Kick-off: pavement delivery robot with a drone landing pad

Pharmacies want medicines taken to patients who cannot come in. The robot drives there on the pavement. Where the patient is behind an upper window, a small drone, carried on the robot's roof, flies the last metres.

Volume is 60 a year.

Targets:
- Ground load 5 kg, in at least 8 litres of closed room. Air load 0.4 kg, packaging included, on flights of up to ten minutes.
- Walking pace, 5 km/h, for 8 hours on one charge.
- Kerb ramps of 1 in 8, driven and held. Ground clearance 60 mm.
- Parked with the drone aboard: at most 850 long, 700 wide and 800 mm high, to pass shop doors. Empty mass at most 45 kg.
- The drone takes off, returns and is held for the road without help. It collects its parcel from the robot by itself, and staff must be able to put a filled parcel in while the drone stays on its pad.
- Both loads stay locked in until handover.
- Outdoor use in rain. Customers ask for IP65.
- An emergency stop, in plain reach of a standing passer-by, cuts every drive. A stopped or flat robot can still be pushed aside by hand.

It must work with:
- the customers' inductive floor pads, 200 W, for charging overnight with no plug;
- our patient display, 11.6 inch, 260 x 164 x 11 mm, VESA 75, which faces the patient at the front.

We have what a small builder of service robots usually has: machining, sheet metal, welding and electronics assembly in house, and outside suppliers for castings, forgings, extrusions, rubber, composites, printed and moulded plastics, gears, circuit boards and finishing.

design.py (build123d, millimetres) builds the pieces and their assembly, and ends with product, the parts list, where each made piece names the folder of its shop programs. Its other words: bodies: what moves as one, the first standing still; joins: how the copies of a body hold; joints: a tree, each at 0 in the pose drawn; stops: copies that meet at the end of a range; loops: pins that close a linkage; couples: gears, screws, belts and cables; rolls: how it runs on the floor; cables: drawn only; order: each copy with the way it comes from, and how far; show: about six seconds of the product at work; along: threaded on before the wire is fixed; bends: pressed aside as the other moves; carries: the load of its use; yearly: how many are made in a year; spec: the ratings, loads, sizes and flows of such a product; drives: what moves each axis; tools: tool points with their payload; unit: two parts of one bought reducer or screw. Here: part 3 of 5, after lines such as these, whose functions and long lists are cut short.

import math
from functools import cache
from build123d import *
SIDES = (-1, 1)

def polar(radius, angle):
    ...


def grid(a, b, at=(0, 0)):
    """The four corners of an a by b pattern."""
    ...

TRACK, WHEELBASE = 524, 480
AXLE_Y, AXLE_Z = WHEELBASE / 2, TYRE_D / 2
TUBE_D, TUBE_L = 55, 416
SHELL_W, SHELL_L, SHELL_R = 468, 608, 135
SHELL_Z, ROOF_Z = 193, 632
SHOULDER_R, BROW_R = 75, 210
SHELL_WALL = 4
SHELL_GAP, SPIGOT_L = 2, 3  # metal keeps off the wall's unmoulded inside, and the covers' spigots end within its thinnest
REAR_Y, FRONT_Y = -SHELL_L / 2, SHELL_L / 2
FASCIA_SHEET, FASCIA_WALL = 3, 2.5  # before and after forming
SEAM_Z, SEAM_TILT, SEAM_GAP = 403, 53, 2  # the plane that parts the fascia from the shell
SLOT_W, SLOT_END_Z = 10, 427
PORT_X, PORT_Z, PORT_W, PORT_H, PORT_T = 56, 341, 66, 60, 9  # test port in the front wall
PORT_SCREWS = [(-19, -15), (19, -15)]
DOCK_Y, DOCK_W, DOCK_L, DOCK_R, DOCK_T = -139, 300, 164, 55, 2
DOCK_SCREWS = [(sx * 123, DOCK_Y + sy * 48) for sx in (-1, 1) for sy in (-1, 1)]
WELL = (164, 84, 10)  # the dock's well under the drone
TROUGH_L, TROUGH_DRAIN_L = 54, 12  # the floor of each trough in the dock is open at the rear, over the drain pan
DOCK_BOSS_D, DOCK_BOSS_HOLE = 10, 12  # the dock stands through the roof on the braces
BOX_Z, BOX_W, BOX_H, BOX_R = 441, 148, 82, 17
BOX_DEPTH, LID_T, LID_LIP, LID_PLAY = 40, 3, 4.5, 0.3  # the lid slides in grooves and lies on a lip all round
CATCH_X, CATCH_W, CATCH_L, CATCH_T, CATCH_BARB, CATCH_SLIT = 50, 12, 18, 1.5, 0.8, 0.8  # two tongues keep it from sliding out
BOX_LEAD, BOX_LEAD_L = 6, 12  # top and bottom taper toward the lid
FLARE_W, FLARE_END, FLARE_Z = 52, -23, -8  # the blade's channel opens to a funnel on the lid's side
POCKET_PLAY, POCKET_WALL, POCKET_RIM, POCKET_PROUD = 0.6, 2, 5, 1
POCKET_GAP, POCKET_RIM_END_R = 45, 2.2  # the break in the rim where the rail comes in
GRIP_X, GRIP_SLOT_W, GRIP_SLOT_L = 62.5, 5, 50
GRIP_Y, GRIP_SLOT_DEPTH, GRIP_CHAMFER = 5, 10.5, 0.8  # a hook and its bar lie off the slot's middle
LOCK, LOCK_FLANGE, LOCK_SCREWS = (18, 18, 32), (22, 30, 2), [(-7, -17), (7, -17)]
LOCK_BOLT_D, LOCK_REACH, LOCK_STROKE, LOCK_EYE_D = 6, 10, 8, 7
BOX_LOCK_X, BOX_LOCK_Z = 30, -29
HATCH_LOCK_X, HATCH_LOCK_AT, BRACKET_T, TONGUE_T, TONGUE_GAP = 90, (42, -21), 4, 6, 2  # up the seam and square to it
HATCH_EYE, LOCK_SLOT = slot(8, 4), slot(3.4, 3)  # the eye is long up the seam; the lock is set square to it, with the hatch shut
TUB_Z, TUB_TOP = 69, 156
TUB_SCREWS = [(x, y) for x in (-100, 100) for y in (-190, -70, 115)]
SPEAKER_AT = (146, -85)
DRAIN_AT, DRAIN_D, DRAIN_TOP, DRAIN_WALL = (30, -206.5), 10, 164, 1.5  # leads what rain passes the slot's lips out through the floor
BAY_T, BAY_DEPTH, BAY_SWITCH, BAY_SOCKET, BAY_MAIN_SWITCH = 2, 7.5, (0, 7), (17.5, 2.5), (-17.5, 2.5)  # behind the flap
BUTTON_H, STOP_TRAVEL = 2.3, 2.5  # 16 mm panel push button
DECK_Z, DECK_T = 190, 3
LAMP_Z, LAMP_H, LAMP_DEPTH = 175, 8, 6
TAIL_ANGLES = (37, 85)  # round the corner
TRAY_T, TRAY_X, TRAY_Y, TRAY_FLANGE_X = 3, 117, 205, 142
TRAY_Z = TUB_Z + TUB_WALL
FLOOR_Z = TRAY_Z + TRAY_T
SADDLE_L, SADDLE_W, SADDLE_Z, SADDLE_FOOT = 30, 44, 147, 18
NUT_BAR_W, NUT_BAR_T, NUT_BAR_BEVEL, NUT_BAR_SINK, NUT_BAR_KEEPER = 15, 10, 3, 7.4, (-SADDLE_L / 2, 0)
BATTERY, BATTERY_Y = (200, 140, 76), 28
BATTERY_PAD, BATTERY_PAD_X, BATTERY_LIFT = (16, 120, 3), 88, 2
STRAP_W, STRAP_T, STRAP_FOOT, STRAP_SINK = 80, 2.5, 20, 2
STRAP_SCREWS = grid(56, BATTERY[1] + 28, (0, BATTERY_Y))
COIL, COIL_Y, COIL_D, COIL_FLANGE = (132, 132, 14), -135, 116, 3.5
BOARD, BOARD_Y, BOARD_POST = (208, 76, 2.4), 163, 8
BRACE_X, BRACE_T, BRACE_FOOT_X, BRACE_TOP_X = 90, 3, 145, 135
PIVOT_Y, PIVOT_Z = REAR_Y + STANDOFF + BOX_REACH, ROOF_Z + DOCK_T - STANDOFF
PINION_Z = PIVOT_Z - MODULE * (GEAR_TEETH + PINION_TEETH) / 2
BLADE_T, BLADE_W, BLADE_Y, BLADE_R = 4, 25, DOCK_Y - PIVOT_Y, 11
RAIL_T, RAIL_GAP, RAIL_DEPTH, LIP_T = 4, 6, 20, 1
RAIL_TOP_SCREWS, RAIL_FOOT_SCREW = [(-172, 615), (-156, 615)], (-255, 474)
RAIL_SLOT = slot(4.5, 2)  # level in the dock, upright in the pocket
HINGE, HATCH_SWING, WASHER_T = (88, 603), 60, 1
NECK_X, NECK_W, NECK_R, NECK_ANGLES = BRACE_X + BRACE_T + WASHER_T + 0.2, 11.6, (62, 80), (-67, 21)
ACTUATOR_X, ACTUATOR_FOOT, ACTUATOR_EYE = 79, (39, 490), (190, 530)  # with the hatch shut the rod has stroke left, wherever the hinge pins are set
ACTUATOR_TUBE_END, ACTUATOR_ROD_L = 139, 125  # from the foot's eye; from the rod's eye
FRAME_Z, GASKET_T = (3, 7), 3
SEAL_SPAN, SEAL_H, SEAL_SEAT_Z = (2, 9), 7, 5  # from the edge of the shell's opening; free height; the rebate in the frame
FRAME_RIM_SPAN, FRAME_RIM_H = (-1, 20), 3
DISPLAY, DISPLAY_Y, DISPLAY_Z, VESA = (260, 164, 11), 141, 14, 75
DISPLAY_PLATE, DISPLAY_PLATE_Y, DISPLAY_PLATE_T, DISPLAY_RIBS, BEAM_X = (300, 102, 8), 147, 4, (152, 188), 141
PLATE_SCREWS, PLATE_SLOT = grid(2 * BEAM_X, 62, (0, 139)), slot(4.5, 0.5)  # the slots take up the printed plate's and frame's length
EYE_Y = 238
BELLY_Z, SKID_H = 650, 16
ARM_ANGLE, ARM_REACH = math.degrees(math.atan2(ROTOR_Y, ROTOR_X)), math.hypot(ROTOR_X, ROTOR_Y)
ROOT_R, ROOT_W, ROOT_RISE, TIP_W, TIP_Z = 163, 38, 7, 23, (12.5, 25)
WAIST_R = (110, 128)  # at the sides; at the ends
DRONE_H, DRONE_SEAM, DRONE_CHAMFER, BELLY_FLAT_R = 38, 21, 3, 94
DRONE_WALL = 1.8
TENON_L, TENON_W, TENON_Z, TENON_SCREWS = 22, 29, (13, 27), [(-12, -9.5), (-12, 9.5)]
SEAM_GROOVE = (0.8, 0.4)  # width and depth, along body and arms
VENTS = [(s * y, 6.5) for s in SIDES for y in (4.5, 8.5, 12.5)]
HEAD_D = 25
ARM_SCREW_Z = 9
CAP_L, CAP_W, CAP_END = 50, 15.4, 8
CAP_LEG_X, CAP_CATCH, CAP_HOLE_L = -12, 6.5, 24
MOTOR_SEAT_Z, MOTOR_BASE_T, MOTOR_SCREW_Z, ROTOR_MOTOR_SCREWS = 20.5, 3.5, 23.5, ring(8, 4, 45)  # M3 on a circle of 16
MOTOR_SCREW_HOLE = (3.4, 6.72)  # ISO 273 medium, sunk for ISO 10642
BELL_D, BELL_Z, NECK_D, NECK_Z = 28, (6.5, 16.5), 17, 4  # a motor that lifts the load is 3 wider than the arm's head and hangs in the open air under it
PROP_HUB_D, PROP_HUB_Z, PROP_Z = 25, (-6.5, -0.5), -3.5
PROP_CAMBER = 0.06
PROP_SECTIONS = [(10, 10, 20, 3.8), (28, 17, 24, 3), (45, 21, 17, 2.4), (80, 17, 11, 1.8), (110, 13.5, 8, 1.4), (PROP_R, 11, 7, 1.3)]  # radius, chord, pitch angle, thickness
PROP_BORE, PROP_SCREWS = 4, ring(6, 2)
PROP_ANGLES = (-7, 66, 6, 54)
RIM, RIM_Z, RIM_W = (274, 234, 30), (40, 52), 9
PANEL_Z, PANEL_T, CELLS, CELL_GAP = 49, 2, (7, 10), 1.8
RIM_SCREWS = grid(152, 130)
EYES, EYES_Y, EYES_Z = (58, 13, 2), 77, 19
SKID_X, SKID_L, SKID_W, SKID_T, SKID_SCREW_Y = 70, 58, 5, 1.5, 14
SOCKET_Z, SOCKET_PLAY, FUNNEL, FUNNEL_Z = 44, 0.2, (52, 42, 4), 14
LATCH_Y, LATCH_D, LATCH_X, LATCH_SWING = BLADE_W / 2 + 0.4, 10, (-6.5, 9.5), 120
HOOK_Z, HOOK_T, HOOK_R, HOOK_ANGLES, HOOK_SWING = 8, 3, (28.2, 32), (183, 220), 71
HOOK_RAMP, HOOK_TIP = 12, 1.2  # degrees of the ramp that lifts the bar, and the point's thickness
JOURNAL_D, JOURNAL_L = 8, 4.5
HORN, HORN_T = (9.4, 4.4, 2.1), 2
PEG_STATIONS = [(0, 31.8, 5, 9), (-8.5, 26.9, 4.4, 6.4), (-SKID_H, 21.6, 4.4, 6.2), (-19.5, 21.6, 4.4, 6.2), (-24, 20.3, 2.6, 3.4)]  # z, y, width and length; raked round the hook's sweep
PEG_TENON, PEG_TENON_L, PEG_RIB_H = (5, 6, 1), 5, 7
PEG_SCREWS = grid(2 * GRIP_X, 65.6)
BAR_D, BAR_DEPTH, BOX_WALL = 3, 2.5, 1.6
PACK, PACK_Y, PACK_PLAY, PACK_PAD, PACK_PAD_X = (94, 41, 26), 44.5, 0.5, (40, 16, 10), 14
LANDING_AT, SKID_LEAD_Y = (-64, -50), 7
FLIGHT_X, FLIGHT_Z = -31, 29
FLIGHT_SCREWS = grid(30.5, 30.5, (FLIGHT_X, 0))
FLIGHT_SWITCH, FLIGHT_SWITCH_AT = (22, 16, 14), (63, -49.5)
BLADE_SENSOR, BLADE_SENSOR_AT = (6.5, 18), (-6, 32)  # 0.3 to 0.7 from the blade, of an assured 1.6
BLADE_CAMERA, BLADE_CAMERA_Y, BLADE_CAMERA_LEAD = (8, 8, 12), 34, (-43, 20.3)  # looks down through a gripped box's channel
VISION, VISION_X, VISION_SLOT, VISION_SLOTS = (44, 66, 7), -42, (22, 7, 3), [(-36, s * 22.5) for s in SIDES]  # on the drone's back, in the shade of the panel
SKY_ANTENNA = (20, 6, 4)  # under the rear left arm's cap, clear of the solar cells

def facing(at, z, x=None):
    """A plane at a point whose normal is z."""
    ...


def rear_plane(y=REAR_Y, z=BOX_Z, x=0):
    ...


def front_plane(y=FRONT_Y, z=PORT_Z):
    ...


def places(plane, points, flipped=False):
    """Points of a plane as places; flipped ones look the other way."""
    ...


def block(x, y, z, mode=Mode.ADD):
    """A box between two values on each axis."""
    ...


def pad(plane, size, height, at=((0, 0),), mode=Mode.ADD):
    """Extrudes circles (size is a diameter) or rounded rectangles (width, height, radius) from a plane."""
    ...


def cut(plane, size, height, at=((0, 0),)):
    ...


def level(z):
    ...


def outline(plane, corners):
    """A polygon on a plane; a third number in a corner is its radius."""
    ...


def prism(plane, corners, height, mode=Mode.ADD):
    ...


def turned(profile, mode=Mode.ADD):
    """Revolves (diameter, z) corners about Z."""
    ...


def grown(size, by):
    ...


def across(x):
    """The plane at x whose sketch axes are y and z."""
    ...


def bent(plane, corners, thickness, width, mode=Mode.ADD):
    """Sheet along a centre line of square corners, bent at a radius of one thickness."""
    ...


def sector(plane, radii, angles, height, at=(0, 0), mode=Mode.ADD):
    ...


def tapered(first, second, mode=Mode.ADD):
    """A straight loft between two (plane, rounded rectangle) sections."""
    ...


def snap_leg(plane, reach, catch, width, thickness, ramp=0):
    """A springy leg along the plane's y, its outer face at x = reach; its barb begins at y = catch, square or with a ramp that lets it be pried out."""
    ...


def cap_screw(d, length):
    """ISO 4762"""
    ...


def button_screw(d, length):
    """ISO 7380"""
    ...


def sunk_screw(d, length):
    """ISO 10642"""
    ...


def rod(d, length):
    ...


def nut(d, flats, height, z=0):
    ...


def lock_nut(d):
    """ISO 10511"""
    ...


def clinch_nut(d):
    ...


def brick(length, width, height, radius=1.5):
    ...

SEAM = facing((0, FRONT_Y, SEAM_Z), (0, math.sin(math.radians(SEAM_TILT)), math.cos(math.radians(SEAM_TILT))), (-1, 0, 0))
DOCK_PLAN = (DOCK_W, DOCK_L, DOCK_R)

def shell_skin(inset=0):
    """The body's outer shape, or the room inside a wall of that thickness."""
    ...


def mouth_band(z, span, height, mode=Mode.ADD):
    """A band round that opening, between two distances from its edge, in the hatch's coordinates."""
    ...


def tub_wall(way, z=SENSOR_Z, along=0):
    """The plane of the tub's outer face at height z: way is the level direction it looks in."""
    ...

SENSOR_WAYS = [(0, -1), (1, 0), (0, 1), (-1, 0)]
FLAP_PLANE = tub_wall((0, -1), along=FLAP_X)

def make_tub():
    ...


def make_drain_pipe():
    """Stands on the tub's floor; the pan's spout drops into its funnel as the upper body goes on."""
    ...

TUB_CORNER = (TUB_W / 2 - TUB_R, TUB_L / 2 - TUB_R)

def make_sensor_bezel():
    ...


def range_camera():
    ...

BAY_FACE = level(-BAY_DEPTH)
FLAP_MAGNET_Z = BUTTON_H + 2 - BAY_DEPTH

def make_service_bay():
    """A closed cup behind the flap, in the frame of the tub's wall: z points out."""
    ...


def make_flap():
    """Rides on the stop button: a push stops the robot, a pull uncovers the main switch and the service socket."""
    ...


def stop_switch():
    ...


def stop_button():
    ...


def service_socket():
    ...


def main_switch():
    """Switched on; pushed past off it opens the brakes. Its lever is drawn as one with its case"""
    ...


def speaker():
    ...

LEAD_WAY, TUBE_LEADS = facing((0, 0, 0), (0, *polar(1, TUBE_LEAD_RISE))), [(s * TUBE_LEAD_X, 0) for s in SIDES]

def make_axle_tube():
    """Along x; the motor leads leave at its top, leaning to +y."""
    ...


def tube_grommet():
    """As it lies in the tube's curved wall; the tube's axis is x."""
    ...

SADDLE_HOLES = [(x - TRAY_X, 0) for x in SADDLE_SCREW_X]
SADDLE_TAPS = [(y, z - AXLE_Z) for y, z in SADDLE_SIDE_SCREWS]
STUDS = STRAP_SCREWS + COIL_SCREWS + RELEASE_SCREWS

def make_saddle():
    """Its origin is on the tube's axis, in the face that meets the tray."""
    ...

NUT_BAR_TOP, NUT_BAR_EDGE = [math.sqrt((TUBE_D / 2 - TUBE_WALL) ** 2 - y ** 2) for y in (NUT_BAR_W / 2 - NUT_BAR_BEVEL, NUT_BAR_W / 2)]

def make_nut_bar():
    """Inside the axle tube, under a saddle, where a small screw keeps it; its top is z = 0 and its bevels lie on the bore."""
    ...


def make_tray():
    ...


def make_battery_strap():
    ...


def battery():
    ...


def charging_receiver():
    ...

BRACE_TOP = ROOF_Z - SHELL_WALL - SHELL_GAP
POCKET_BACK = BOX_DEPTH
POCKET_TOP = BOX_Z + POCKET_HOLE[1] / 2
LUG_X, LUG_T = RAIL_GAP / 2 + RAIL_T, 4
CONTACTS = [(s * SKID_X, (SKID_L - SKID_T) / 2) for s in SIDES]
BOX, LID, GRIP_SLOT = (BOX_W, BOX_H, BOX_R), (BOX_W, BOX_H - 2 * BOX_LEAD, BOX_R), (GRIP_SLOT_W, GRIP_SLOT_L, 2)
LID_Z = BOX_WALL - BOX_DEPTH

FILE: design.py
BOX_LEDGE_Z = LID_Z + LID_T + LID_PLAY + BOX_WALL
BOX_LOCK = Plane((BOX_LOCK_X, -BOX_H / 2 - POCKET_PLAY - POCKET_WALL, BOX_LOCK_Z), x_dir=(1, 0, 0), z_dir=(0, -1, 0))  # under the pocket
RAIL_EDGE = (REAR_Y + SHELL_WALL + SHELL_GAP, BRACE_TOP, SHOULDER_R - SHELL_WALL - SHELL_GAP)
RAIL_SILL, RAIL_BACK = POCKET_TOP + LIP_T + 0.2, REAR_Y + POCKET_BACK + POCKET_WALL + LIP_T + 0.4
LIP_W = LUG_X - 0.2


@cache
def slot_lip(side):
    """Follows the rail's edge from the roof down and round the pocket; it is drawn as the blade presses it aside."""
    rear, top, radius = RAIL_EDGE
    foot, head = SLOT_END_Z + 0.2, DOCK_Y + BLADE_W / 2 + 2.8
    with BuildPart() as lip:
        prism(Plane.XY, [(RAIL_BACK, foot), (RAIL_BACK, RAIL_SILL), (rear, RAIL_SILL, 2), (rear, top, radius), (head, top), (head, top + LIP_T), (rear - LIP_T, top + LIP_T, radius + LIP_T),
                         (rear - LIP_T, RAIL_SILL - LIP_T, 2 + LIP_T), (RAIL_BACK - LIP_T, RAIL_SILL - LIP_T), (RAIL_BACK - LIP_T, foot)], side * LIP_W)
        block((DOCK_Y - BLADE_W / 2, DOCK_Y + BLADE_W / 2), (top - 1, top + 2), (0, side * BLADE_T / 2), Mode.SUBTRACT)
    return lip.part


@cache
def make_rail():
    """Flat: its x and y are the robot's y and z."""
    rear, top, radius = RAIL_EDGE
    front = RAIL_FOOT_SCREW[0] + 6
    with BuildPart() as rail:
        prism(Plane.XY, [(rear, RAIL_SILL, 2), (RAIL_BACK, RAIL_SILL), (RAIL_BACK, SLOT_END_Z - 2, 1), (front, SLOT_END_Z - 2, 2), (front, POCKET_TOP + 16, 10), (rear + RAIL_DEPTH, POCKET_TOP + 16, 12),
                         (rear + RAIL_DEPTH, top - RAIL_DEPTH, radius - RAIL_DEPTH), (DOCK_Y + 17, top - RAIL_DEPTH, 4), (DOCK_Y + 17, top), (rear, top, radius)], RAIL_T)
        cut(Plane.XY, 4, RAIL_T, RAIL_TOP_SCREWS + [RAIL_FOOT_SCREW])
    return rail.part


@cache
def make_dock_plate():
    """Its origin is on the roof, under the drone's middle."""
    screws = [(x, y - DOCK_Y) for x, y in DOCK_SCREWS]
    with BuildPart() as dock:
        pad(Plane.XY, DOCK_PLAN, DOCK_T)
        chamfer(dock.edges().group_by(Axis.Z)[-1], 1)
        pad(Plane.XY, grown(WELL, -0.4), 0.4 - SHELL_WALL)
        cut(Plane.XY, grown(WELL, -2.4), -SHELL_WALL)
        pad(Plane.XY, (WELL[0] - 8, 3, 1), -14, [(0, y) for y in (21, 38)])  # ribs ahead of the slot
        for side in SIDES:
            block((side * LUG_X, side * (LUG_X + LUG_T)), (-41, 17), (0, RAIL_TOP_SCREWS[0][1] - ROOF_Z - 7))
            for y in (-25, -5, 12):
                block((side * LUG_X, side * (GRIP_X - 4)), (y - 1.5, y + 1.5), (0, -12))  # ribs beside the slot
        pad(Plane.XY, (GRIP_SLOT_W + 6, TROUGH_L + 4, 2), -10, [(s * GRIP_X, 0) for s in SIDES])  # troughs for the hooks and pegs
        cut(level(DOCK_T), (GRIP_SLOT_W + 2, TROUGH_L, 1), -GRIP_SLOT_DEPTH, [(s * GRIP_X, 0) for s in SIDES])
        cut(Plane.XY, (GRIP_SLOT_W + 2, TROUGH_DRAIN_L, 1), -10, [(s * GRIP_X, (TROUGH_DRAIN_L - TROUGH_L) / 2) for s in SIDES])  # drains
        pad(Plane.XY, 9, -8, CONTACTS)
        cut(level(DOCK_T), 5.1, -DOCK_T - 8, CONTACTS)
        cut(across(-DOCK_W), RAIL_SLOT, 2 * DOCK_W, [(y - DOCK_Y, z - ROOF_Z) for y, z in RAIL_TOP_SCREWS])
        block((-SLOT_W / 2, SLOT_W / 2), (-DOCK_L, BLADE_W / 2 + 3), (-SHELL_WALL, DOCK_T), Mode.SUBTRACT)
        block((-0.4, 0.4), (0, DOCK_L), (DOCK_T - 0.3, DOCK_T), Mode.SUBTRACT)  # drain groove
        pad(Plane.XY, DOCK_BOSS_D, BRACE_TOP - ROOF_Z, screws)
        cut(level(DOCK_T), 5.5, BRACE_TOP - ROOF_Z - DOCK_T, screws)
    return dock.part

@cache
def dock_contact():
    """Its plunger stands 2 above the dock when free; it is drawn as the skid presses it down."""
    with BuildPart() as contact:
        turned([(0, -10), (5, -10), (5, -1), (4, -1), (4, 0), (0, 0)])
    return contact.part


def flare(by, mode, start=None):
    """The funnel that leads the blade from the lid's side into the box's channel, grown by so much; it is open at the top."""
    sections = []
    for z, half, end in ((-BOX_DEPTH, FLARE_W / 2, FLARE_END), (FLARE_Z, SLOT_W / 2, SLOT_END_Z - BOX_Z)):
        low, high = start or end - by, BOX_H / 2 + POCKET_WALL
        sections.append(outline(level(z), [(-half - by, low), (half + by, low), (half + by, high), (-half - by, high)]))
    loft(sections, ruled=True, mode=mode)


@cache
def make_pocket():
    """On the rear wall: z points out."""
    outside, back = grown(BOX, POCKET_PLAY + POCKET_WALL), -POCKET_BACK - POCKET_WALL
    screw = (RAIL_FOOT_SCREW[1] - BOX_Z, REAR_Y - RAIL_FOOT_SCREW[0])
    with BuildPart() as pocket:
        pad(Plane.XY, grown(BOX, POCKET_RIM), POCKET_PROUD)
        pad(Plane.XY, outside, back)
        cut(level(POCKET_PROUD), grown(BOX, POCKET_PLAY), -POCKET_PROUD - POCKET_BACK)
        tapered((level(POCKET_PROUD), grown(BOX, POCKET_PLAY + 1)), (Plane.XY, grown(BOX, POCKET_PLAY)), Mode.SUBTRACT)
        flare(-1, Mode.ADD, BOX_H / 2 - BOX_R)  # these cheeks enter the box's funnel, and keep out a box that is upside down
        block((-POCKET_GAP / 2, POCKET_GAP / 2), (0, BOX_H), (-1.5, POCKET_PROUD), Mode.SUBTRACT)
        fillet([e for e in pocket.edges().filter_by(Axis.Z) if e.center().Z > 0 and e.center().Y > BOX_H / 2 + POCKET_RIM - 0.1 and abs(e.center().X) < POCKET_GAP], POCKET_RIM_END_R)
        pad(BOX_LOCK, (LOCK_FLANGE[0] + 2, 10, 1), -10, [(0, LOCK_SCREWS[0][1])])
        cut(BOX_LOCK, 2.3, -9, LOCK_SCREWS)
        cut(BOX_LOCK, LOCK_BOLT_D + 0.6, -POCKET_WALL)
        for side in SIDES:
            block((side * LUG_X, side * (LUG_X + LUG_T)), (screw[0] - 9, screw[0] + 9), (back, screw[1] - 6))
        cut(across(-BOX_W), RAIL_SLOT, 2 * BOX_W, [screw])
        block((-SLOT_W / 2, SLOT_W / 2), (SLOT_END_Z - BOX_Z, BOX_H), (back, POCKET_PROUD), Mode.SUBTRACT)
    return pocket.part


def channel(by, mode):
    block((-SLOT_W / 2 - by, SLOT_W / 2 + by), (SLOT_END_Z - BOX_Z - by, BOX_H / 2), (-BOX_DEPTH, 0), mode)
    flare(by, mode)


def box_skin(inset=0):
    with BuildPart() as skin:
        pad(level(-inset), grown(BOX, -inset), BOX_LEAD_L - BOX_DEPTH + inset)
        tapered((level(BOX_LEAD_L - BOX_DEPTH), grown(BOX, -inset)), (level(-BOX_DEPTH), grown(LID, -inset)))
    return skin.part


def lid_plate(play=0):
    """The lid's plate or, with play, the groove that it slides into from the box's bottom."""
    wall, z = BOX_WALL + LID_PLAY - play, (LID_Z, LID_Z + LID_T + play)
    with BuildPart() as plate:
        pad(level(LID_Z), grown(LID, -wall), LID_T + play)
        block((wall - BOX_W / 2, BOX_W / 2 - wall), (-BOX_H, 0), z)
        block((-FLARE_W / 2 - wall, FLARE_W / 2 + wall), (FLARE_END - wall, BOX_H), z, Mode.SUBTRACT)
    return plate.part


@cache
def make_box():
    wells = [(s * GRIP_X, 0) for s in SIDES]
    with BuildPart() as box:
        with BuildPart(mode=Mode.PRIVATE) as room:
            pad(level(-BOX_DEPTH), grown(LID, -LID_LIP), BOX_LEDGE_Z + BOX_DEPTH)  # a mouth on each side of the funnel
            block((-FLARE_W / 2 - LID_LIP, FLARE_W / 2 + LID_LIP), (-BOX_H, BOX_H), (-BOX_DEPTH, BOX_LEDGE_Z), Mode.SUBTRACT)
            with BuildPart():
                add(box_skin(BOX_WALL))
                split(bisect_by=level(BOX_LEDGE_Z), keep=Keep.TOP)
            channel(BOX_WALL, Mode.SUBTRACT)
            cut(BOX_LOCK, LOCK_EYE_D + 3, -LOCK_REACH - 2.5)
        add(box_skin())
        chamfer(box.edges().group_by(Axis.Z)[0], 0.6)
        add(room.part, mode=Mode.SUBTRACT)
        add(lid_plate(LID_PLAY), mode=Mode.SUBTRACT)
        channel(0, Mode.SUBTRACT)
        cut(BOX_LOCK, LOCK_EYE_D, -LOCK_REACH - 1)
        pad(Plane.XY, grown(GRIP_SLOT, 1.5), -GRIP_SLOT_DEPTH - 1.5, wells)
        cut(Plane.XY, GRIP_SLOT, -GRIP_SLOT_DEPTH, wells)
        for s in SIDES:
            tapered((Plane((s * GRIP_X, 0, 0)), grown(GRIP_SLOT, GRIP_CHAMFER)), (Plane((s * GRIP_X, 0, -GRIP_CHAMFER)), GRIP_SLOT), Mode.SUBTRACT)
            pad(across(s * GRIP_X - GRIP_SLOT_W / 2 - 1), BAR_D, GRIP_SLOT_W + 2, [(s * GRIP_Y, -BAR_DEPTH)])
    return box.part


@cache
def make_box_lid():
    """The load lies on the box's lip and presses the tongues' barbs further home; two thumbs push them in and slide the lid out."""
    tip, half = LID_LIP - LID[1] / 2 + 0.1, CATCH_W / 2
    with BuildPart() as lid:
        add(lid_plate())
        add(box_skin(), mode=Mode.INTERSECT)
        for x in (-CATCH_X, CATCH_X):
            block((x - half - CATCH_SLIT, x + half + CATCH_SLIT), (tip - CATCH_SLIT, tip + CATCH_L), (LID_Z, 0), Mode.SUBTRACT)
            prism(across(x - half), [(tip, LID_Z - CATCH_BARB), (tip + 2, LID_Z - CATCH_BARB), (tip + 5, LID_Z), (tip + CATCH_L, LID_Z), (tip + CATCH_L, LID_Z + LID_T),
                                     (tip + CATCH_L - 2, LID_Z + CATCH_T), (tip, LID_Z + CATCH_T)], CATCH_W)
    return lid.part


@cache
def lock_body():
    """Its flange lies on z = 0 and its bolt points to -z."""
    with BuildPart() as lock:
        pad(Plane.XY, LOCK_FLANGE, 2, [(0, (LOCK[1] - LOCK_FLANGE[1]) / 2)])
        pad(Plane.XY, (*LOCK[:2], 2), LOCK[2])
        cut(Plane.XY, LOCK_BOLT_D + 0.1, 2 * LOCK_REACH + LOCK_STROKE)
        cut(Plane.XY, 3.2, 2, LOCK_SCREWS)
    return lock.part


@cache
def lock_bolt():
    with BuildPart() as bolt:
        turned([(0, -LOCK_REACH), (LOCK_BOLT_D - 1.6, -LOCK_REACH), (LOCK_BOLT_D, 0.8 - LOCK_REACH), (LOCK_BOLT_D, 2 * LOCK_REACH), (0, 2 * LOCK_REACH)])
    return bolt.part


@cache
def release_knob():
    """Its ferrule screws into the deck from below; the knob is drawn as one with it"""
    with BuildPart() as knob:
        turned([(0, DECK_T + 5), (6, DECK_T + 5), (6, 0), (10, 0), (10, -4), (5, -4), (5, -10), (14, -12), (14, -15), (0, -16)])
    return knob.part


# ---------------------------------------------------------------- hatch

VESA_SCREWS = grid(VESA, VESA, (0, DISPLAY_Y))
EYE_SCREWS = [(-15, EYE_Y), (15, EYE_Y)]
ACTUATOR_LUG_X = ACTUATOR_X - 6
ACTUATOR_SPAN = math.dist(ACTUATOR_FOOT, ACTUATOR_EYE)
ACTUATOR_LEAN = math.degrees(math.atan2(ACTUATOR_EYE[1] - ACTUATOR_FOOT[1], ACTUATOR_EYE[0] - ACTUATOR_FOOT[0]))
HATCH_LOCK = Plane(SEAM.from_local_coords((-HATCH_LOCK_X, *HATCH_LOCK_AT)), x_dir=-SEAM.y_dir, z_dir=(1, 0, 0))


def on_seam(point):
    """A y, z place of the robot as y, z of the hatch."""
    return tuple(SEAM.to_local_coords(Vector(0, *point)))[1:]


@cache
def make_hatch_frame():
    """In the fascia's frame, where x runs to the robot's left."""
    hinge, eye, (low, high) = on_seam(HINGE), HATCH_LOCK_AT, FRAME_Z
    tongue = across(BRACKET_T + TONGUE_GAP - HATCH_LOCK_X)
    start, end = [180 - SEAM_TILT - a for a in NECK_ANGLES]
    with BuildPart() as frame:
        block((-SHELL_W, SHELL_W), (0, SHELL_W), FRAME_Z)
        for side in SIDES:
            prism(level(low), [(side * 152, 62, 6), (side * 197, 134, 60), (side * 184, 238, 24), (side * 152, 254, 6)], high - low, Mode.SUBTRACT)
            block((side * (BEAM_X - 5), side * (BEAM_X + 5)), (0, SHELL_W), (high, high + 9))  # beams that carry the display plate
        cut(level(low), (DISPLAY[0] + 4, DISPLAY[1] + 4, 5), high - low, [(0, DISPLAY_Y)])
        mouth_band(high, FRAME_RIM_SPAN, FRAME_RIM_H)
        cut(level(low), (140, 24, 10), high - low, [(0, 38)])
        cut(level(low), 5, 10, PLATE_SCREWS)
        cut(level(low), 3.4, high - low, EYE_SCREWS)
        cut(level(low), 12, high - low, [(0, EYE_Y)])
        for side in SIDES:
            plane = across(side * (NECK_X + NECK_W / 2) - NECK_W / 2)
            sector(plane, NECK_R, (end, start), NECK_W, hinge)
            pad(plane, 20, NECK_W, [hinge])
            leg = Plane(plane.from_local_coords((*hinge, 0)), x_dir=(0, *polar(1, start)), z_dir=(1, 0, 0))
            pad(leg, (NECK_R[1], 18, 3), NECK_W, [(NECK_R[1] / 2, 0)])
            cut(plane, 6.3, NECK_W, [hinge])
            block((side * (NECK_X - 6), side * (BEAM_X + 5)), (EYE_Y - 8, SHELL_W), (high, high + 7))  # the neck's root
        prism(tongue, [(eye[0] - 16, low + 1), (eye[0] - 12.5, eye[1] - 8.5, 6), (eye[0] + 12.5, eye[1] - 8.5, 6), (eye[0] + 14, low + 1)], TONGUE_T)  # takes the lock's bolt
        cut(tongue, HATCH_EYE, TONGUE_T, [eye])
        mouth_band(0, (SEAL_SPAN[0] - 0.3, FRAME_RIM_SPAN[1]), SEAL_SEAT_Z, Mode.SUBTRACT)
        add(SEAM.to_local_coords(shell_skin(FASCIA_WALL + 0.2)), mode=Mode.INTERSECT)
    return frame.part


@cache
def make_lock_bracket():
    """Under the test port's screws; its cheek bears on the front wall and carries the hatch's lock."""
    wall, cheek = FRONT_Y - SHELL_WALL, HATCH_LOCK_X - BRACKET_T
    face, screw_z, step, top = wall - 2, PORT_Z + PORT_SCREWS[0][1], PORT_Z + PORT_H / 2 + 5, SEAM_Z - 8
    head = [(*tuple(HATCH_LOCK.from_local_coords(corner))[1:], 4) for corner in ((13, 10), (-13, 10), (-13, -26))]
    with BuildPart() as bracket:
        prism(across(cheek), [(face, screw_z - 7), (face, step), (wall, step), (wall, top), *head, (face - 14, screw_z - 7, 3)], BRACKET_T)
        block((PORT_X + PORT_SCREWS[0][0] - 7, HATCH_LOCK_X), (face - BRACKET_T, face), (screw_z - 7, screw_z + 7))
        block((cheek - 6, HATCH_LOCK_X), (face - BRACKET_T, face), (screw_z, top))
        cut(HATCH_LOCK, (LOCK_SLOT[1], LOCK_SLOT[0], LOCK_SLOT[2]), -BRACKET_T, LOCK_SCREWS)
        cut(HATCH_LOCK, (LOCK_EYE_D, LOCK_EYE_D + LOCK_SLOT[0] - LOCK_SLOT[1], 3.4), -BRACKET_T)
        cut(front_plane(face), 3.2, -BRACKET_T, PORT_SCREWS)
    return bracket.part


@cache
def make_display_plate():
    """Under the hatch frame, in its coordinates; it comes out with the display."""
    eye, top = on_seam(ACTUATOR_EYE), FRAME_Z[0]
    under = top - DISPLAY_PLATE_T
    with BuildPart() as plate:
        pad(level(under), DISPLAY_PLATE, DISPLAY_PLATE_T, [(0, DISPLAY_PLATE_Y)])
        pad(level(under), (DISPLAY_PLATE[0] - 4, 4, 1), -10, [(0, y) for y in DISPLAY_RIBS])
        cut(level(under), (56, 38, 8), DISPLAY_PLATE_T, [(0, DISPLAY_Y - 12)])
        cut(level(under), (76, 36, 8), DISPLAY_PLATE_T, [(s * 88, DISPLAY_Y - 15) for s in SIDES])
        pad(level(top), 11, DISPLAY_Z - top, VESA_SCREWS)
        cut(level(under), 4.5, DISPLAY_Z - under, VESA_SCREWS)
        cut(level(under), PLATE_SLOT, DISPLAY_PLATE_T, PLATE_SCREWS)
        prism(across(-ACTUATOR_LUG_X), [(eye[0] - 20, under + 1), (eye[0] - 9, eye[1] - 8, 6), (eye[0] + 9, eye[1] - 8, 6), (eye[0] + 20, under + 1)], 10)
        cut(across(-ACTUATOR_LUG_X), 6, 10, [eye])
    return plate.part


@cache
def hatch_seal():
    """At its free height; it is hollow, with two contact strips inside"""
    with BuildPart() as seal:
        mouth_band(SEAL_SEAT_Z, SEAL_SPAN, -SEAL_H)
    return seal.part


@cache
def display():
    with BuildPart() as screen:
        pad(Plane.XY, (*DISPLAY[:2], 4), DISPLAY[2])
        pad(Plane.XY, (30, 10, 1), -6)  # socket
        cut(Plane.XY, 4, 7, grid(VESA, VESA))  # VESA 75
    return screen.part


@cache
def front_camera():
    with BuildPart() as camera:
        pad(Plane.XY, (38, 18, 2), 6)
        pad(level(6), 12, 5)
        cut(Plane.XY, 3, 5, [(x, 0) for x, _ in EYE_SCREWS])
    return camera.part


@cache
def actuator_body():
    """Along x from its foot's eye; z is the pin's axis."""
    with BuildPart() as body:
        pad(level(-9.8), (22, 14, 6.9), 19.6, [(4, 0)])
        block((9, 58), (-26, 9), (-9, 9))  # gearbox and motor
        pad(across(58), (16, 16, 3), ACTUATOR_TUBE_END - 58)
        cut(across(20), 9.1, ACTUATOR_TUBE_END)
        cut(level(-10), 6.05, 20)
    return body.part


@cache
def actuator_rod():
    with BuildPart() as part:
        pad(across(ACTUATOR_SPAN - ACTUATOR_ROD_L), 9, ACTUATOR_ROD_L - 4)
        pad(level(-5.8), 13, 11.6, [(ACTUATOR_SPAN, 0)])
        cut(level(-6), 6.05, 12, [(ACTUATOR_SPAN, 0)])
    return part.part


# ---------------------------------------------------------------- drone

ARM_ANGLES = (180 + ARM_ANGLE, -ARM_ANGLE, 180 - ARM_ANGLE, ARM_ANGLE)  # rear left, rear right, front left, front right
ARM_L = ARM_REACH - ROOT_R
ARM_ROOTS = [Plane((*polar(ROOT_R, a), 0), x_dir=(*polar(1, a), 0), z_dir=(0, 0, 1)) for a in ARM_ANGLES]
ARM_SCREWS = [tuple(root.from_local_coords(p))[:2] for root in ARM_ROOTS for p in TENON_SCREWS]
SKID_SCREWS = grid(2 * SKID_X, 2 * SKID_SCREW_Y)
SERVO_X, LATCH_SERVO_X = GRIP_X - 2, LATCH_X[1] + 0.5  # the collars' faces
SOCKET = grown((BLADE_T, BLADE_W, 0), SOCKET_PLAY)
SKID_LEADS = [(s * SKID_X, -s * SKID_LEAD_Y) for s in SIDES]
PACK_PLAN = (*PACK[:2], 1)


def upright(root, x):
    """The section plane of an arm, x beyond its root; sketch axes across and up."""
    return Plane(root.from_local_coords((x, 0, 0)), x_dir=root.y_dir, z_dir=root.x_dir)


@cache
def drone_skin(inset=0):
    """The body between the four arm roots: its flanks run on from the arms' and meet in two radii."""
    spread = (ROOT_W - TIP_W) / 2 / ARM_L
    edge = lambda side, x: ARM_ROOTS[3].from_local_coords((x, side * (ROOT_W / 2 - inset - spread * x), 0))
    (a, b), (c, d) = [(edge(side, 0), edge(side, -50)) for side in SIDES]
    waist_x, waist_y = a.X - a.Y * (b.X - a.X) / (b.Y - a.Y), c.Y - c.X * (d.Y - c.Y) / (d.X - c.X)
    half = [(waist_x, 0, WAIST_R[0] + inset), (a.X, a.Y), (c.X, c.Y), (0, waist_y, WAIST_R[1] + inset), (-c.X, c.Y), (-a.X, a.Y)]
    with BuildPart() as skin:
        prism(level(inset), half + [(-x, -y, *r) for x, y, *r in half], DRONE_H - 2 * inset)
        chamfer([e for e in skin.edges().group_by(Axis.Z)[-1] if e.center().length < ROOT_R], DRONE_CHAMFER - inset / 2)
        for root in ARM_ROOTS:
            slope = ROOT_RISE / (ROOT_R - BELLY_FLAT_R)
            prism(Plane(root.origin, x_dir=root.x_dir, z_dir=-root.y_dir).offset(-ROOT_R / 2), [(BELLY_FLAT_R - ROOT_R, inset), (10, inset), (10, inset + ROOT_RISE + 10 * slope)], ROOT_R, Mode.SUBTRACT)
    return skin.part


def seam_groove(floor):
    """All that lies at the seam's height outside a smaller skin."""
    with BuildPart(mode=Mode.PRIVATE) as band:
        pad(level(DRONE_SEAM - SEAM_GROOVE[0] / 2), 4 * ROOT_R, SEAM_GROOVE[0])
        add(floor, mode=Mode.SUBTRACT)
    return band.part


@cache
def drone_hull():
    with BuildPart() as hull:
        with BuildPart(mode=Mode.PRIVATE) as room:
            add(drone_skin(DRONE_WALL))
            for root in ARM_ROOTS:
                cut(upright(root, 1), (2 * ROOT_W, 4 * DRONE_H, 1), -TENON_L - 1)
        add(drone_skin())
        add(seam_groove(drone_skin(SEAM_GROOVE[1])), mode=Mode.SUBTRACT)
        add(room.part, mode=Mode.SUBTRACT)
        for root in ARM_ROOTS:
            cut(upright(root, 1), (TENON_W + 0.4, TENON_Z[1] - TENON_Z[0], 1), -TENON_L - 2, [(0, sum(TENON_Z) / 2)])
        for end in SIDES:
            cut(Plane.XZ.offset(end * (EYES_Y - 14)), grown(EYES, 0.15), end * 20, [(0, EYES_Z)])
    return hull.part


def socket_block(z):
    """Takes the blade, whose round tip it follows; the latch bolt turns in it, on the seam."""
    half, radius = SOCKET[1] / 2, BLADE_R + SOCKET_PLAY
    block((LATCH_X[0] - 2, LATCH_X[1] - 1), (-BLADE_W / 2 - 3, LATCH_Y + LATCH_D / 2 + 2), z)
    prism(across(-SOCKET[0] / 2), [(-half, 0), (half, 0), (half, SOCKET_Z, radius), (-half, SOCKET_Z, radius)], SOCKET[0], Mode.SUBTRACT)
    cut(across(LATCH_X[0] - 0.3), LATCH_D + 0.4, LATCH_X[1] - LATCH_X[0] + 0.8, [(LATCH_Y, DRONE_SEAM)])


@cache
def make_peg():
    """One of four that key the box in its slots. The drone lands only on its blade; set down in an emergency it stands on them, and one that breaks is unscrewed."""
    screw = [(0, PEG_SCREWS[-1][1])]
    with BuildPart() as peg:
        sections = [(Plane((0, y, z)), (width, length, 0.45 * width)) for z, y, width, length in PEG_STATIONS]
        for upper, lower in zip(sections, sections[1:]):
            tapered(upper, lower)
        pad(Plane.XY, PEG_TENON, PEG_TENON_L, screw)
        cut(level(PEG_TENON_L), 1.7, -5.5, screw)
    return peg.part


@cache
def make_drone_belly():
    camera_plan = (*BLADE_CAMERA[:2], 1)
    with BuildPart() as belly:
        add(drone_hull())
        split(bisect_by=level(DRONE_SEAM), keep=Keep.BOTTOM)
        cut(level(ARM_SCREW_Z), 3.2, DRONE_SEAM, ARM_SCREWS)
        cut(level(ARM_SCREW_Z), 6.2, -ARM_SCREW_Z, ARM_SCREWS)
        pad(level(1), 7, 7, SKID_SCREWS)
        cut(Plane.XY, 1.7, 7, SKID_SCREWS)
        cut(Plane.XY, 2.2, DRONE_WALL, SKID_LEADS)
        cut(Plane.XY, 7.3, DRONE_WALL, [LANDING_AT])
        cut(Plane.XY, (12.4, 6.4, 1.2), DRONE_WALL, [FLIGHT_SWITCH_AT])
        cut(Plane.XY, 3, DRONE_WALL, [BLADE_CAMERA_LEAD])
        pad(Plane.XY, grown(camera_plan, 1.6), -8, [(0, BLADE_CAMERA_Y)])  # the blade camera's collar
        cut(Plane.XY, grown(camera_plan, 0.15), -8, [(0, BLADE_CAMERA_Y)])
        block((-BLADE_CAMERA[0], 0), (BLADE_CAMERA_Y - 1.6, BLADE_CAMERA_Y + 1.6), (-8, 0), Mode.SUBTRACT)
        with BuildPart():  # bosses and ribs over the pegs
            pad(level(1), grown(PEG_TENON, 1.8), PEG_RIB_H - 1, PEG_SCREWS)
            pad(level(1), (2 * ROOT_R, 2.4, 1), PEG_RIB_H - 1, [(0, s * PEG_STATIONS[0][1]) for s in SIDES])
            add(drone_skin(1), mode=Mode.INTERSECT)
        cut(Plane.XY, grown(PEG_TENON, 0.1), PEG_TENON_L, PEG_SCREWS)
        cut(Plane.XY, 2.4, PEG_RIB_H, PEG_SCREWS)
        for s in SIDES:
            y = lambda *ends: [s * (GRIP_Y + end) for end in ends]
            block((s * (GRIP_X + 2.7), s * (SKID_X - 1.5)), y(-7, 5.4), (1, HOOK_Z))  # saddle for the hook's journal
            cut(across(s * GRIP_X), JOURNAL_D + 0.3, s * 7, [(s * GRIP_Y, HOOK_Z)])
            block((s * (GRIP_X - 2.3), s * (GRIP_X + 2.3)), y(-HOOK_R[1] - 0.1, 13), (0, DRONE_WALL), Mode.SUBTRACT)
            block((s * (SERVO_X - 28.5), s * (SERVO_X - 4)), y(-9.5, 20.5), (1, HOOK_Z + 5))  # the servo's cradle
            pad(level(1), grown(PACK_PLAN, PACK_PLAY + 1.5), 7, [(0, s * PACK_Y)])  # fence round a battery
            block((s * (SERVO_X - 26.9), s * SERVO_X), y(-6.3, 16.9), (HOOK_Z - 6.1, DRONE_H), Mode.SUBTRACT)
            block((s * (SERVO_X - 11), s * (SERVO_X - 8.1)), y(-12, 22), (HOOK_Z - 6.1, DRONE_H), Mode.SUBTRACT)
            cut(across(s * 84), (2.2, 7, 1), s * 14, VENTS)
        tapered((level(1), (FUNNEL[0] + 5, FUNNEL[1] + 4, 5)), (level(FUNNEL_Z + 1), grown(SOCKET, 2.5)))
        socket_block((FUNNEL_Z - 6, DRONE_SEAM))
        for x in (LATCH_SERVO_X + 5.6, LATCH_SERVO_X + 11):  # the latch servo's cradle
            block((x, x + 2.5), (LATCH_Y - 20, LATCH_Y + 9), (1, DRONE_SEAM))
        block((LATCH_SERVO_X, LATCH_SERVO_X + 27), (LATCH_Y - 16.9, LATCH_Y + 6.3), (DRONE_SEAM - 6.1, DRONE_H), Mode.SUBTRACT)
        cut(level(DRONE_WALL), grown(PACK_PLAN, PACK_PLAY), 20, [(0, s * PACK_Y) for s in SIDES])
        tapered((Plane.XY, FUNNEL), (level(FUNNEL_Z), SOCKET), Mode.SUBTRACT)
    return belly.part


@cache
def make_drone_back():
    ceiling, servo_top = DRONE_H - DRONE_WALL + 0.5, HOOK_Z + 6.2
    with BuildPart() as back:
        add(drone_hull())
        split(bisect_by=level(DRONE_SEAM), keep=Keep.TOP)
        cut(level(TENON_Z[1]), 2.3, 8.5, ARM_SCREWS)
        socket_block((DRONE_SEAM, SOCKET_Z + 3))
        cut(across(0), BLADE_SENSOR[0] + 0.2, LATCH_X[1], [BLADE_SENSOR_AT])
        pad(level(FLIGHT_Z + 1.6), 6, ceiling - FLIGHT_Z - 1.6, FLIGHT_SCREWS)
        cut(level(FLIGHT_Z), 1.7, 8, FLIGHT_SCREWS)
        cut(level(DRONE_H), 3.2, -DRONE_WALL, RIM_SCREWS)
        cut(level(DRONE_H), 9, -DRONE_WALL, [(60, 28)])  # the solar lead
        cut(level(DRONE_H), VISION_SLOT, -DRONE_WALL, VISION_SLOTS)
        block((LATCH_SERVO_X + 14, LATCH_SERVO_X + 16.5), (LATCH_Y - 15, LATCH_Y + 5), (DRONE_SEAM + 6.2, ceiling))  # ribs that hold the servos down
        for s in SIDES:
            block((s * (SERVO_X - 7.5), s * (SERVO_X - 5)), (s * (GRIP_Y - 5), s * (GRIP_Y + 15)), (servo_top, ceiling))
    return back.part


TIP_SLOPE = (DRONE_H - TIP_Z[1]) / ARM_L
ARM_TOP = Plane((ARM_L, 0, TIP_Z[1]), x_dir=(1, 0, -TIP_SLOPE), z_dir=(TIP_SLOPE, 0, 1))
CAP_X = CAP_END - CAP_L / 2
CAP_HOLE = (CAP_HOLE_L, CAP_W - 2, CAP_W / 2 - 1.1)
MOTOR_BASE_Z = MOTOR_SEAT_Z - MOTOR_BASE_T
MOTOR_LEAD_Z = MOTOR_SEAT_Z - MOTOR_BASE_T / 2


def arm_skin(inset=0, start=0):
    root, tip, end = ROOT_W / 2 - inset, TIP_W / 2 - inset, ARM_L + TIP_W
    with BuildPart() as skin:
        with BuildSketch():
            with BuildLine():
                Polyline((ARM_L, -tip), (start, -root), (start, root), (ARM_L, tip))
                TangentArc((ARM_L, tip), (ARM_L, -tip), tangent=(ARM_L, tip - root))
            make_face()
        extrude(amount=DRONE_H + 1, dir=(0, 0, 1))
        rise = (TIP_Z[0] - ROOT_RISE) / ARM_L
        prism(Plane.XZ.offset(-ROOT_W), [(0, ROOT_RISE + inset), (end, ROOT_RISE + inset + rise * end), (end, DRONE_H - inset - TIP_SLOPE * end), (0, DRONE_H - inset)], 2 * ROOT_W, Mode.INTERSECT)
        chamfer([e for e in faces().filter_by(GeomType.PLANE).sort_by(Axis.Z)[-1].edges() if e.center().X > 5], DRONE_CHAMFER - inset / 2)
    return skin.part


@cache
def make_drone_arm():
    """Along x from its root; the motor hangs under its head."""
    axis, hatch = [(ARM_L, 0)], [(CAP_X + CAP_LEG_X, 0)]
    with BuildPart() as arm:
        add(arm_skin())
        add(seam_groove(arm_skin(SEAM_GROOVE[1], 0)), mode=Mode.SUBTRACT)
        with BuildPart(mode=Mode.SUBTRACT):
            add(arm_skin(1.6, 1.6))
            cut(Plane.XY, BELL_D + 5.2, DRONE_H, axis)
        with BuildPart():
            pad(level(MOTOR_SEAT_Z), HEAD_D, DRONE_H - MOTOR_SEAT_Z, axis)
            split(bisect_by=ARM_TOP, keep=Keep.BOTTOM)
            chamfer(faces().sort_by(Axis.Z)[-1].edges(), 0.6)
        cut(Plane.XY, BELL_D + 2, MOTOR_SEAT_Z, axis)
        pad(Plane.YZ, (TENON_W, TENON_Z[1] - TENON_Z[0], 1.2), -TENON_L, [(0, sum(TENON_Z) / 2)])
        cut(across(3), (11, 10, 2), -TENON_L - 3, [(0, sum(TENON_Z) / 2)])
        cut(Plane.XY, 3.1, DRONE_H, TENON_SCREWS)
        pad(ARM_TOP.offset(-0.5), (9, CAP_HOLE[1] + 3.2, 0.5), 0.5 - CAP_CATCH, hatch)  # ledges for the cap's legs
        cut(ARM_TOP.offset(1), CAP_HOLE, -CAP_CATCH - 2, hatch)
        with Locations(*[(ARM_L + x, y, MOTOR_SCREW_Z) for x, y in ROTOR_MOTOR_SCREWS]):
            CounterSinkHole(MOTOR_SCREW_HOLE[0] / 2, MOTOR_SCREW_HOLE[1] / 2, counter_sink_angle=90)
        cut(across(ARM_L - HEAD_D / 2), (7, MOTOR_BASE_T, 1), -8, [(0, MOTOR_LEAD_Z)])  # the motor's leads
    return arm.part


@cache
def make_arm_cap():
    with BuildPart() as cap:
        pad(Plane.XY, (CAP_L, CAP_W, CAP_W / 2 - 0.1), 2)
        fillet(cap.edges().group_by(Axis.Z)[-1], 1)
        pad(Plane.XY, grown(CAP_HOLE, -0.2), -1, [(CAP_LEG_X, 0)])
        block((CAP_LEG_X - 5, CAP_LEG_X + 5), (-CAP_W, CAP_W), (-1, 0), Mode.SUBTRACT)
        for side in SIDES:
            snap_leg(Plane((CAP_LEG_X, 0, 0), x_dir=(0, side, 0), z_dir=(-side, 0, 0)), CAP_HOLE[1] / 2 - 0.1, CAP_CATCH, 6, 0.9, 0.6)
    return cap.part


@cache
def rotor_motor():
    """Base and wound stator."""
    with BuildPart() as motor:
        turned([(3.1, MOTOR_SEAT_Z), (23, MOTOR_SEAT_Z), (23, MOTOR_BASE_Z), (8, MOTOR_BASE_Z), (8, BELL_Z[1]), (23, BELL_Z[1]), (23, BELL_Z[0] + 0.4), (3.1, BELL_Z[0] + 0.4)])
        cut(level(MOTOR_SEAT_Z), 3, -MOTOR_BASE_T, ROTOR_MOTOR_SCREWS)
    return motor.part


@cache
def rotor_bell():
    """With its shaft and the propeller's seat; air passes through its spokes and out over its rim."""
    (low, high), seat = BELL_Z, PROP_HUB_Z[1]
    with BuildPart() as bell:
        turned([(0, seat - 4), (PROP_BORE - 0.05, seat - 4), (PROP_BORE - 0.05, seat), (NECK_D, seat), (NECK_D, NECK_Z), (BELL_D, low), (BELL_D, high), (23.6, high), (23.6, low), (3, low), (3, MOTOR_SEAT_Z - 0.5), (0, MOTOR_SEAT_Z - 0.5)])
        for angle in range(0, 360, 60):
            sector(level(NECK_Z), (NECK_D / 2 + 0.5, 11.5), (angle + 8, angle + 52), low - NECK_Z, mode=Mode.SUBTRACT)
        cut(level(seat), 3, 5, PROP_SCREWS)
    return bell.part


@cache
def left_propeller():
    """Turns anticlockwise, seen from above."""
    with BuildPart(mode=Mode.PRIVATE) as blade:
        for radius, chord, pitch, thickness in PROP_SECTIONS:
            with BuildSketch(Plane((radius, 0, PROP_Z), x_dir=(0, *polar(1, pitch)), z_dir=(1, 0, 0))):
                nose = (chord - thickness) / 2
                SlotArc(Edge.make_three_point_arc((-nose, 0), (0, PROP_CAMBER * chord), (nose, 0)), thickness)
        loft()
    with BuildPart() as propeller:
        turned([(0, PROP_HUB_Z[0]), (PROP_HUB_D, PROP_HUB_Z[0], 1.5), (PROP_HUB_D, PROP_HUB_Z[1]), (0, PROP_HUB_Z[1])])
        with PolarLocations(0, 3):
            add(blade.part)
        cut(Plane.XY, PROP_BORE, PROP_HUB_Z[0])
        cut(Plane.XY, 3.1, PROP_HUB_Z[0], PROP_SCREWS)
    return propeller.part


@cache
def right_propeller():
    with BuildPart() as propeller:
        add(mirror(left_propeller(), Plane.XZ, mode=Mode.PRIVATE))
    return propeller.part


PANEL = grown(RIM, -RIM_W)


@cache
def make_solar_rim():
    low, high = RIM_Z
    with BuildPart() as rim:
        pad(level(low), RIM, high - low)
        chamfer(rim.edges().group_by(Axis.Z)[-1], 3)
        chamfer(rim.edges().group_by(Axis.Z)[0], 1)
        cut(level(PANEL_Z), grown(PANEL, 0.3), high)
        cut(level(low), grown(RIM, -2.4), PANEL_Z - low - 1.5)
        cut(level(low), grown(PANEL, -5), high)
        for x in RIM_SCREWS[0][0], RIM_SCREWS[-1][0]:
            block((x - 1, x + 1), (1.5 - RIM[1] / 2, RIM[1] / 2 - 1.5), (low + 2, PANEL_Z))
        for y in RIM_SCREWS[0][1], RIM_SCREWS[-1][1]:
            block((1.5 - RIM[0] / 2, RIM[0] / 2 - 1.5), (y - 1, y + 1), (low + 2, PANEL_Z))
        pad(level(DRONE_H), 10, PANEL_Z - DRONE_H, RIM_SCREWS)
        cut(level(DRONE_H), 2.3, 9, RIM_SCREWS)
    return rim.part


@cache
def solar_cells():
    field = grown(PANEL, -1.5)
    pitch = [size / count for size, count in zip(field, CELLS)]
    with BuildPart() as cells:
        with BuildSketch():
            with GridLocations(*pitch, *CELLS):
                Rectangle(pitch[0] - CELL_GAP, pitch[1] - CELL_GAP / 1.5)
            with GridLocations(pitch[0], 0, CELLS[0], 1):
                Rectangle(2, field[1] - 4)  # ribbons
            Rectangle(field[0] - 4, 2, align=(Align.CENTER, Align.MIN))
            RectangleRounded(*field, mode=Mode.INTERSECT)
        extrude(amount=0.4)
    return cells.part


@cache
def stereo_camera():
    """Looks along z."""
    with BuildPart() as camera:
        pad(Plane.XY, EYES, -11.5)
        for x, d in ((-21.5, 5.5), (0, 9), (21.5, 5.5)):
            cut(Plane.XY, d, -1.2, [(x, 0)])
            pad(level(-1.2), d - 2.4, 0.9, [(x, 0)])
    return camera.part


@cache
def make_skid():
    y, z = (SKID_L - SKID_T) / 2, -SKID_T / 2
    with BuildPart() as skid:
        bent(across(-SKID_W / 2), [(-y, -SKID_H), (-y, z), (y, z), (y, -SKID_H)], SKID_T, SKID_W)
        cut(Plane.XY, 2.4, -SKID_T, [(0, s * SKID_SCREW_Y) for s in SIDES])
    return skid.part

@cache
def make_hook():
    """Open; its x and y are the drone's y and z."""
    with BuildPart() as hook:
        pad(Plane.XY, 13, HOOK_T)
        pad(Plane.XY, JOURNAL_D, HOOK_T + JOURNAL_L)
        pad(Plane.XY.rotated((0, 0, HOOK_ANGLES[0])), (HOOK_R[1] - 0.3, 6, 1.5), HOOK_T, [(HOOK_R[1] / 2 - 0.15, 0)])
        sector(Plane.XY, HOOK_R, HOOK_ANGLES, HOOK_T)
        ramp, tip = HOOK_ANGLES[1] - HOOK_RAMP, HOOK_ANGLES[1] + 1
        prism(Plane.XY, [polar(HOOK_R[0], ramp), polar(HOOK_R[1] - HOOK_TIP, tip), polar(HOOK_R[0] - 2, tip), polar(HOOK_R[0] - 2, ramp)], HOOK_T, Mode.SUBTRACT)
        cut(Plane.XY, grown(HORN, 0.2), HORN_T)  # takes the servo's horn
        cut(Plane.XY, 2.3, HOOK_T + JOURNAL_L)
    return hook.part


@cache
def make_latch_bolt():
    """Open, as when the drone has just landed: its flat lies beside the blade. Turned, its round half stands in the blade's notch."""
    length, notch = LATCH_X[1] - LATCH_X[0], LATCH_X[1] - BLADE_T / 2 - 0.8
    with BuildPart() as bolt:
        pad(Plane.XY, LATCH_D, length)
        chamfer(bolt.edges().sort_by(Axis.Z)[-1], 0.5)
        cut(level(notch), (LATCH_D, 2 * LATCH_D, 0.1), BLADE_T + 1.6, [(LATCH_D / 2, 0)])
        cut(Plane.XY, (2 * LATCH_D, HORN[1] + 0.3, 0.1), HORN_T)  # takes the servo's horn
    return bolt.part


@cache
def servo():
    """The collar's face lies on z = 0."""
    with BuildPart() as case:
        block((-6.1, 16.7), (-6.1, 6.1), (-26.7, -4))
        block((-10.8, 21.4), (-6.1, 6.1), (-10.8, -8.3))
        pad(Plane.XY, 11.6, -4)
        cut(Plane.XY, 4.9, -10)
    return case.part


@cache
def servo_output():
    with BuildPart() as output:
        pad(level(-10), 4.8, 10.5)
        pad(level(0.5), HORN, HORN_T)
        cut(level(0.5 + HORN_T), 2, -5)
    return output.part


@cache
def landing_camera():
    """Looks down through the belly."""
    with BuildPart() as camera:
        pad(level(DRONE_WALL), (16, 16, 1.5), 7)
        pad(level(0.3), 7, DRONE_WALL)
    return camera.part


@cache
def blade_camera():
    """Hangs under the belly."""
    with BuildPart() as camera:
        pad(Plane.XY, (*BLADE_CAMERA[:2], 1), 3 - BLADE_CAMERA[2])
        pad(Plane.XY, 6, -BLADE_CAMERA[2])
    return camera.part


@cache
def flight_switch():
    """Its hand slider looks out through the belly; it is drawn as one with its case"""
    with BuildPart() as switch:
        pad(level(DRONE_WALL), (*FLIGHT_SWITCH[:2], 1.5), FLIGHT_SWITCH[2])
        pad(level(DRONE_WALL), (12, 6, 1), -0.5)
        pad(level(DRONE_WALL), (4, 4, 0.5), -DRONE_WALL, [(2, 0)])
    return switch.part


@cache
def flight_controller():
    with BuildPart() as board:
        pad(Plane.XY, (37, 37, 3), 1.6)
        pad(Plane.XY, (34, 22, 1), -5)
        pad(Plane.XY, (22, 34, 1), -5)
        cut(Plane.XY, 2.4, 1.6, grid(30.5, 30.5))
    return board.part


# ---------------------------------------------------------------- places

HALF_TURN = Rot(0, 0, 180)
WHEELS = [Plane((sx * TRACK / 2, sy * AXLE_Y, AXLE_Z), x_dir=(0, sx, 0), z_dir=(sx, 0, 0)).location for sy in SIDES for sx in SIDES]  # rear left, rear right, front left, front right
HUBS = [wheel * HALF_TURN for wheel in WHEELS]  # the shafts' flats look down
AXLES = [Pos(0, s * AXLE_Y, AXLE_Z) * Rot(0, 0, 90 + 90 * s) for s in SIDES]
GROMMETS = [axle * p for axle in AXLES for p in places(LEAD_WAY, TUBE_LEADS)]
SADDLES = [Pos(sx * TRAY_X, sy * AXLE_Y, AXLE_Z) * Rot(0, 0, 90 - 90 * sx) for sy in SIDES for sx in SIDES]
TAIL_LAMPS = [HALF_TURN * Pos(s * TUB_CORNER[0], TUB_CORNER[1], LAMP_Z) * Rot(0, 0, 90 + s * (sum(TAIL_ANGLES) / 2 - 90)) for s in SIDES]
SENSORS = [tub_wall(way).location for way in SENSOR_WAYS]
BAY = FLAP_PLANE.location
STOP = BAY * BAY_FACE.location * Pos(*BAY_SWITCH)
BOARD_Z = TRAY_Z + BOARD_POST
BRACE_OUT = BRACE_X + BRACE_T
PIVOT = Pos(0, PIVOT_Y, PIVOT_Z)
DOCK, REAR, FRONT, HATCH = Pos(0, DOCK_Y, ROOF_Z), rear_plane().location, front_plane().location, SEAM.location
DRONE = Pos(0, DOCK_Y, BELLY_Z)
ARMS = [DRONE * root.location for root in ARM_ROOTS]
MOTORS = [arm * Pos(ARM_L, 0, 0) for arm in ARMS]
ROTORS = [Pos(motor.position) * Rot(0, 0, angle) for motor, angle in zip(MOTORS, PROP_ANGLES)]
GRIPS = [DRONE * turn * across(SERVO_X).location * Pos(GRIP_Y, HOOK_Z) for turn in (HALF_TURN, Pos())]
LATCH = DRONE * facing((LATCH_SERVO_X, LATCH_Y, DRONE_SEAM), (-1, 0, 0), (0, -1, 0)).location
ARM_CAPS = [arm * ARM_TOP.location * Pos(CAP_X, 0) for arm in ARMS]
SKY = ARM_CAPS[0] * Pos(CAP_LEG_X, 0, -1 - SKY_ANTENNA[2])
LOCKS = {"Box lock": REAR * BOX_LOCK.location, "Hatch lock": HATCH_LOCK.location}
ACTUATOR = across(ACTUATOR_X).location * Pos(*ACTUATOR_FOOT) * Rot(0, 0, ACTUATOR_LEAN)


def on_wall(side, x, y, z):
    """On an upright face that looks to one side, with the part's length upright."""
    return Plane((side * x, y, z), x_dir=(0, 0, 1), z_dir=(side, 0, 0)).location


def on_pivot(x):
    return PIVOT * across(x).location


def on_pinion(x):
    return across(x).location * Pos(PIVOT_Y, PINION_Z)


if __name__ == "__main__":
    assembly = Compound(children=[
        Pos() * make_tray(),  # Tray-1
        Pos() * make_tub(),  # Tub-1
        *[p * button_screw(4, 8) for p in places(level(TUB_Z), TUB_SCREWS, True)],  # Tub screw
        *[p * clinch_nut(4) for p in places(level(FLOOR_Z), TUB_SCREWS)],  # Tub nut
        *[p * make_sensor_bezel() for p in SENSORS],  # Sensor bezel
        *[p * range_camera() for p in SENSORS],  # Range camera
        BAY * make_service_bay(),  # Service bay-1
        BAY * make_flap(),  # Flap-1
        BAY * Pos(*BAY_SWITCH, FLAP_MAGNET_Z) * rod(5, 2),  # Flap magnet-1
        STOP * stop_switch(),  # Stop switch-1
        STOP * stop_button(),  # Stop button-1
        STOP * nut(16, 18, 3, -BAY_T - 3),  # Stop switch nut-1
        STOP * Pos(0, 0, BUTTON_H) * rod(5, 2),  # Button magnet-1
        BAY * BAY_FACE.location * Pos(*BAY_SOCKET) * service_socket(),  # Service socket-1
        BAY * BAY_FACE.location * Pos(*BAY_MAIN_SWITCH) * main_switch(),  # Main switch-1
        Pos(*SPEAKER_AT, TRAY_Z) * speaker(),  # Speaker-1
        Pos(*DRAIN_AT, TRAY_Z) * make_drain_pipe(),  # Drain pipe-1
        *[p * make_axle_tube() for p in AXLES],  # Axle tube
        *[p * tube_grommet() for p in GROMMETS],  # Tube grommet
        *[p * Pos(0, 0, NUT_BAR_TOP) * make_nut_bar() for p in SADDLES],  # Nut bar
        *[p * Pos(*NUT_BAR_KEEPER, TUBE_D / 2 - (NUT_BAR_SINK - 6.72) / 2) * sunk_screw(3, 10) for p in SADDLES],  # Nut bar screw
        *[p * make_saddle() for p in SADDLES],  # Saddle
        *[s * p * cap_screw(6, 35) for s in SADDLES for p in places(level(SADDLE_Z - AXLE_Z), SADDLE_HOLES)],  # Saddle screw
        *[s * p * cap_screw(5, 12) for s in SADDLES for p in places(across(TRAY_T), SADDLE_TAPS)],  # Ear screw
        *[Pos(s * BATTERY_PAD_X, BATTERY_Y, FLOOR_Z) * brick(*BATTERY_PAD) for s in SIDES],  # Battery pad
        Pos(0, BATTERY_Y, FLOOR_Z + BATTERY_LIFT) * battery(),  # Battery-1
        Pos(0, BATTERY_Y, FLOOR_Z) * make_battery_strap(),  # Battery strap-1
        *[p * rod(4, 12) for p in places(level(TRAY_Z), STUDS)],  # Stud
        *[p * lock_nut(4) for p in places(level(FLOOR_Z + STRAP_T), STRAP_SCREWS)],  # Strap nut
        Pos(0, COIL_Y, FLOOR_Z) * charging_receiver(),  # Charging receiver-1
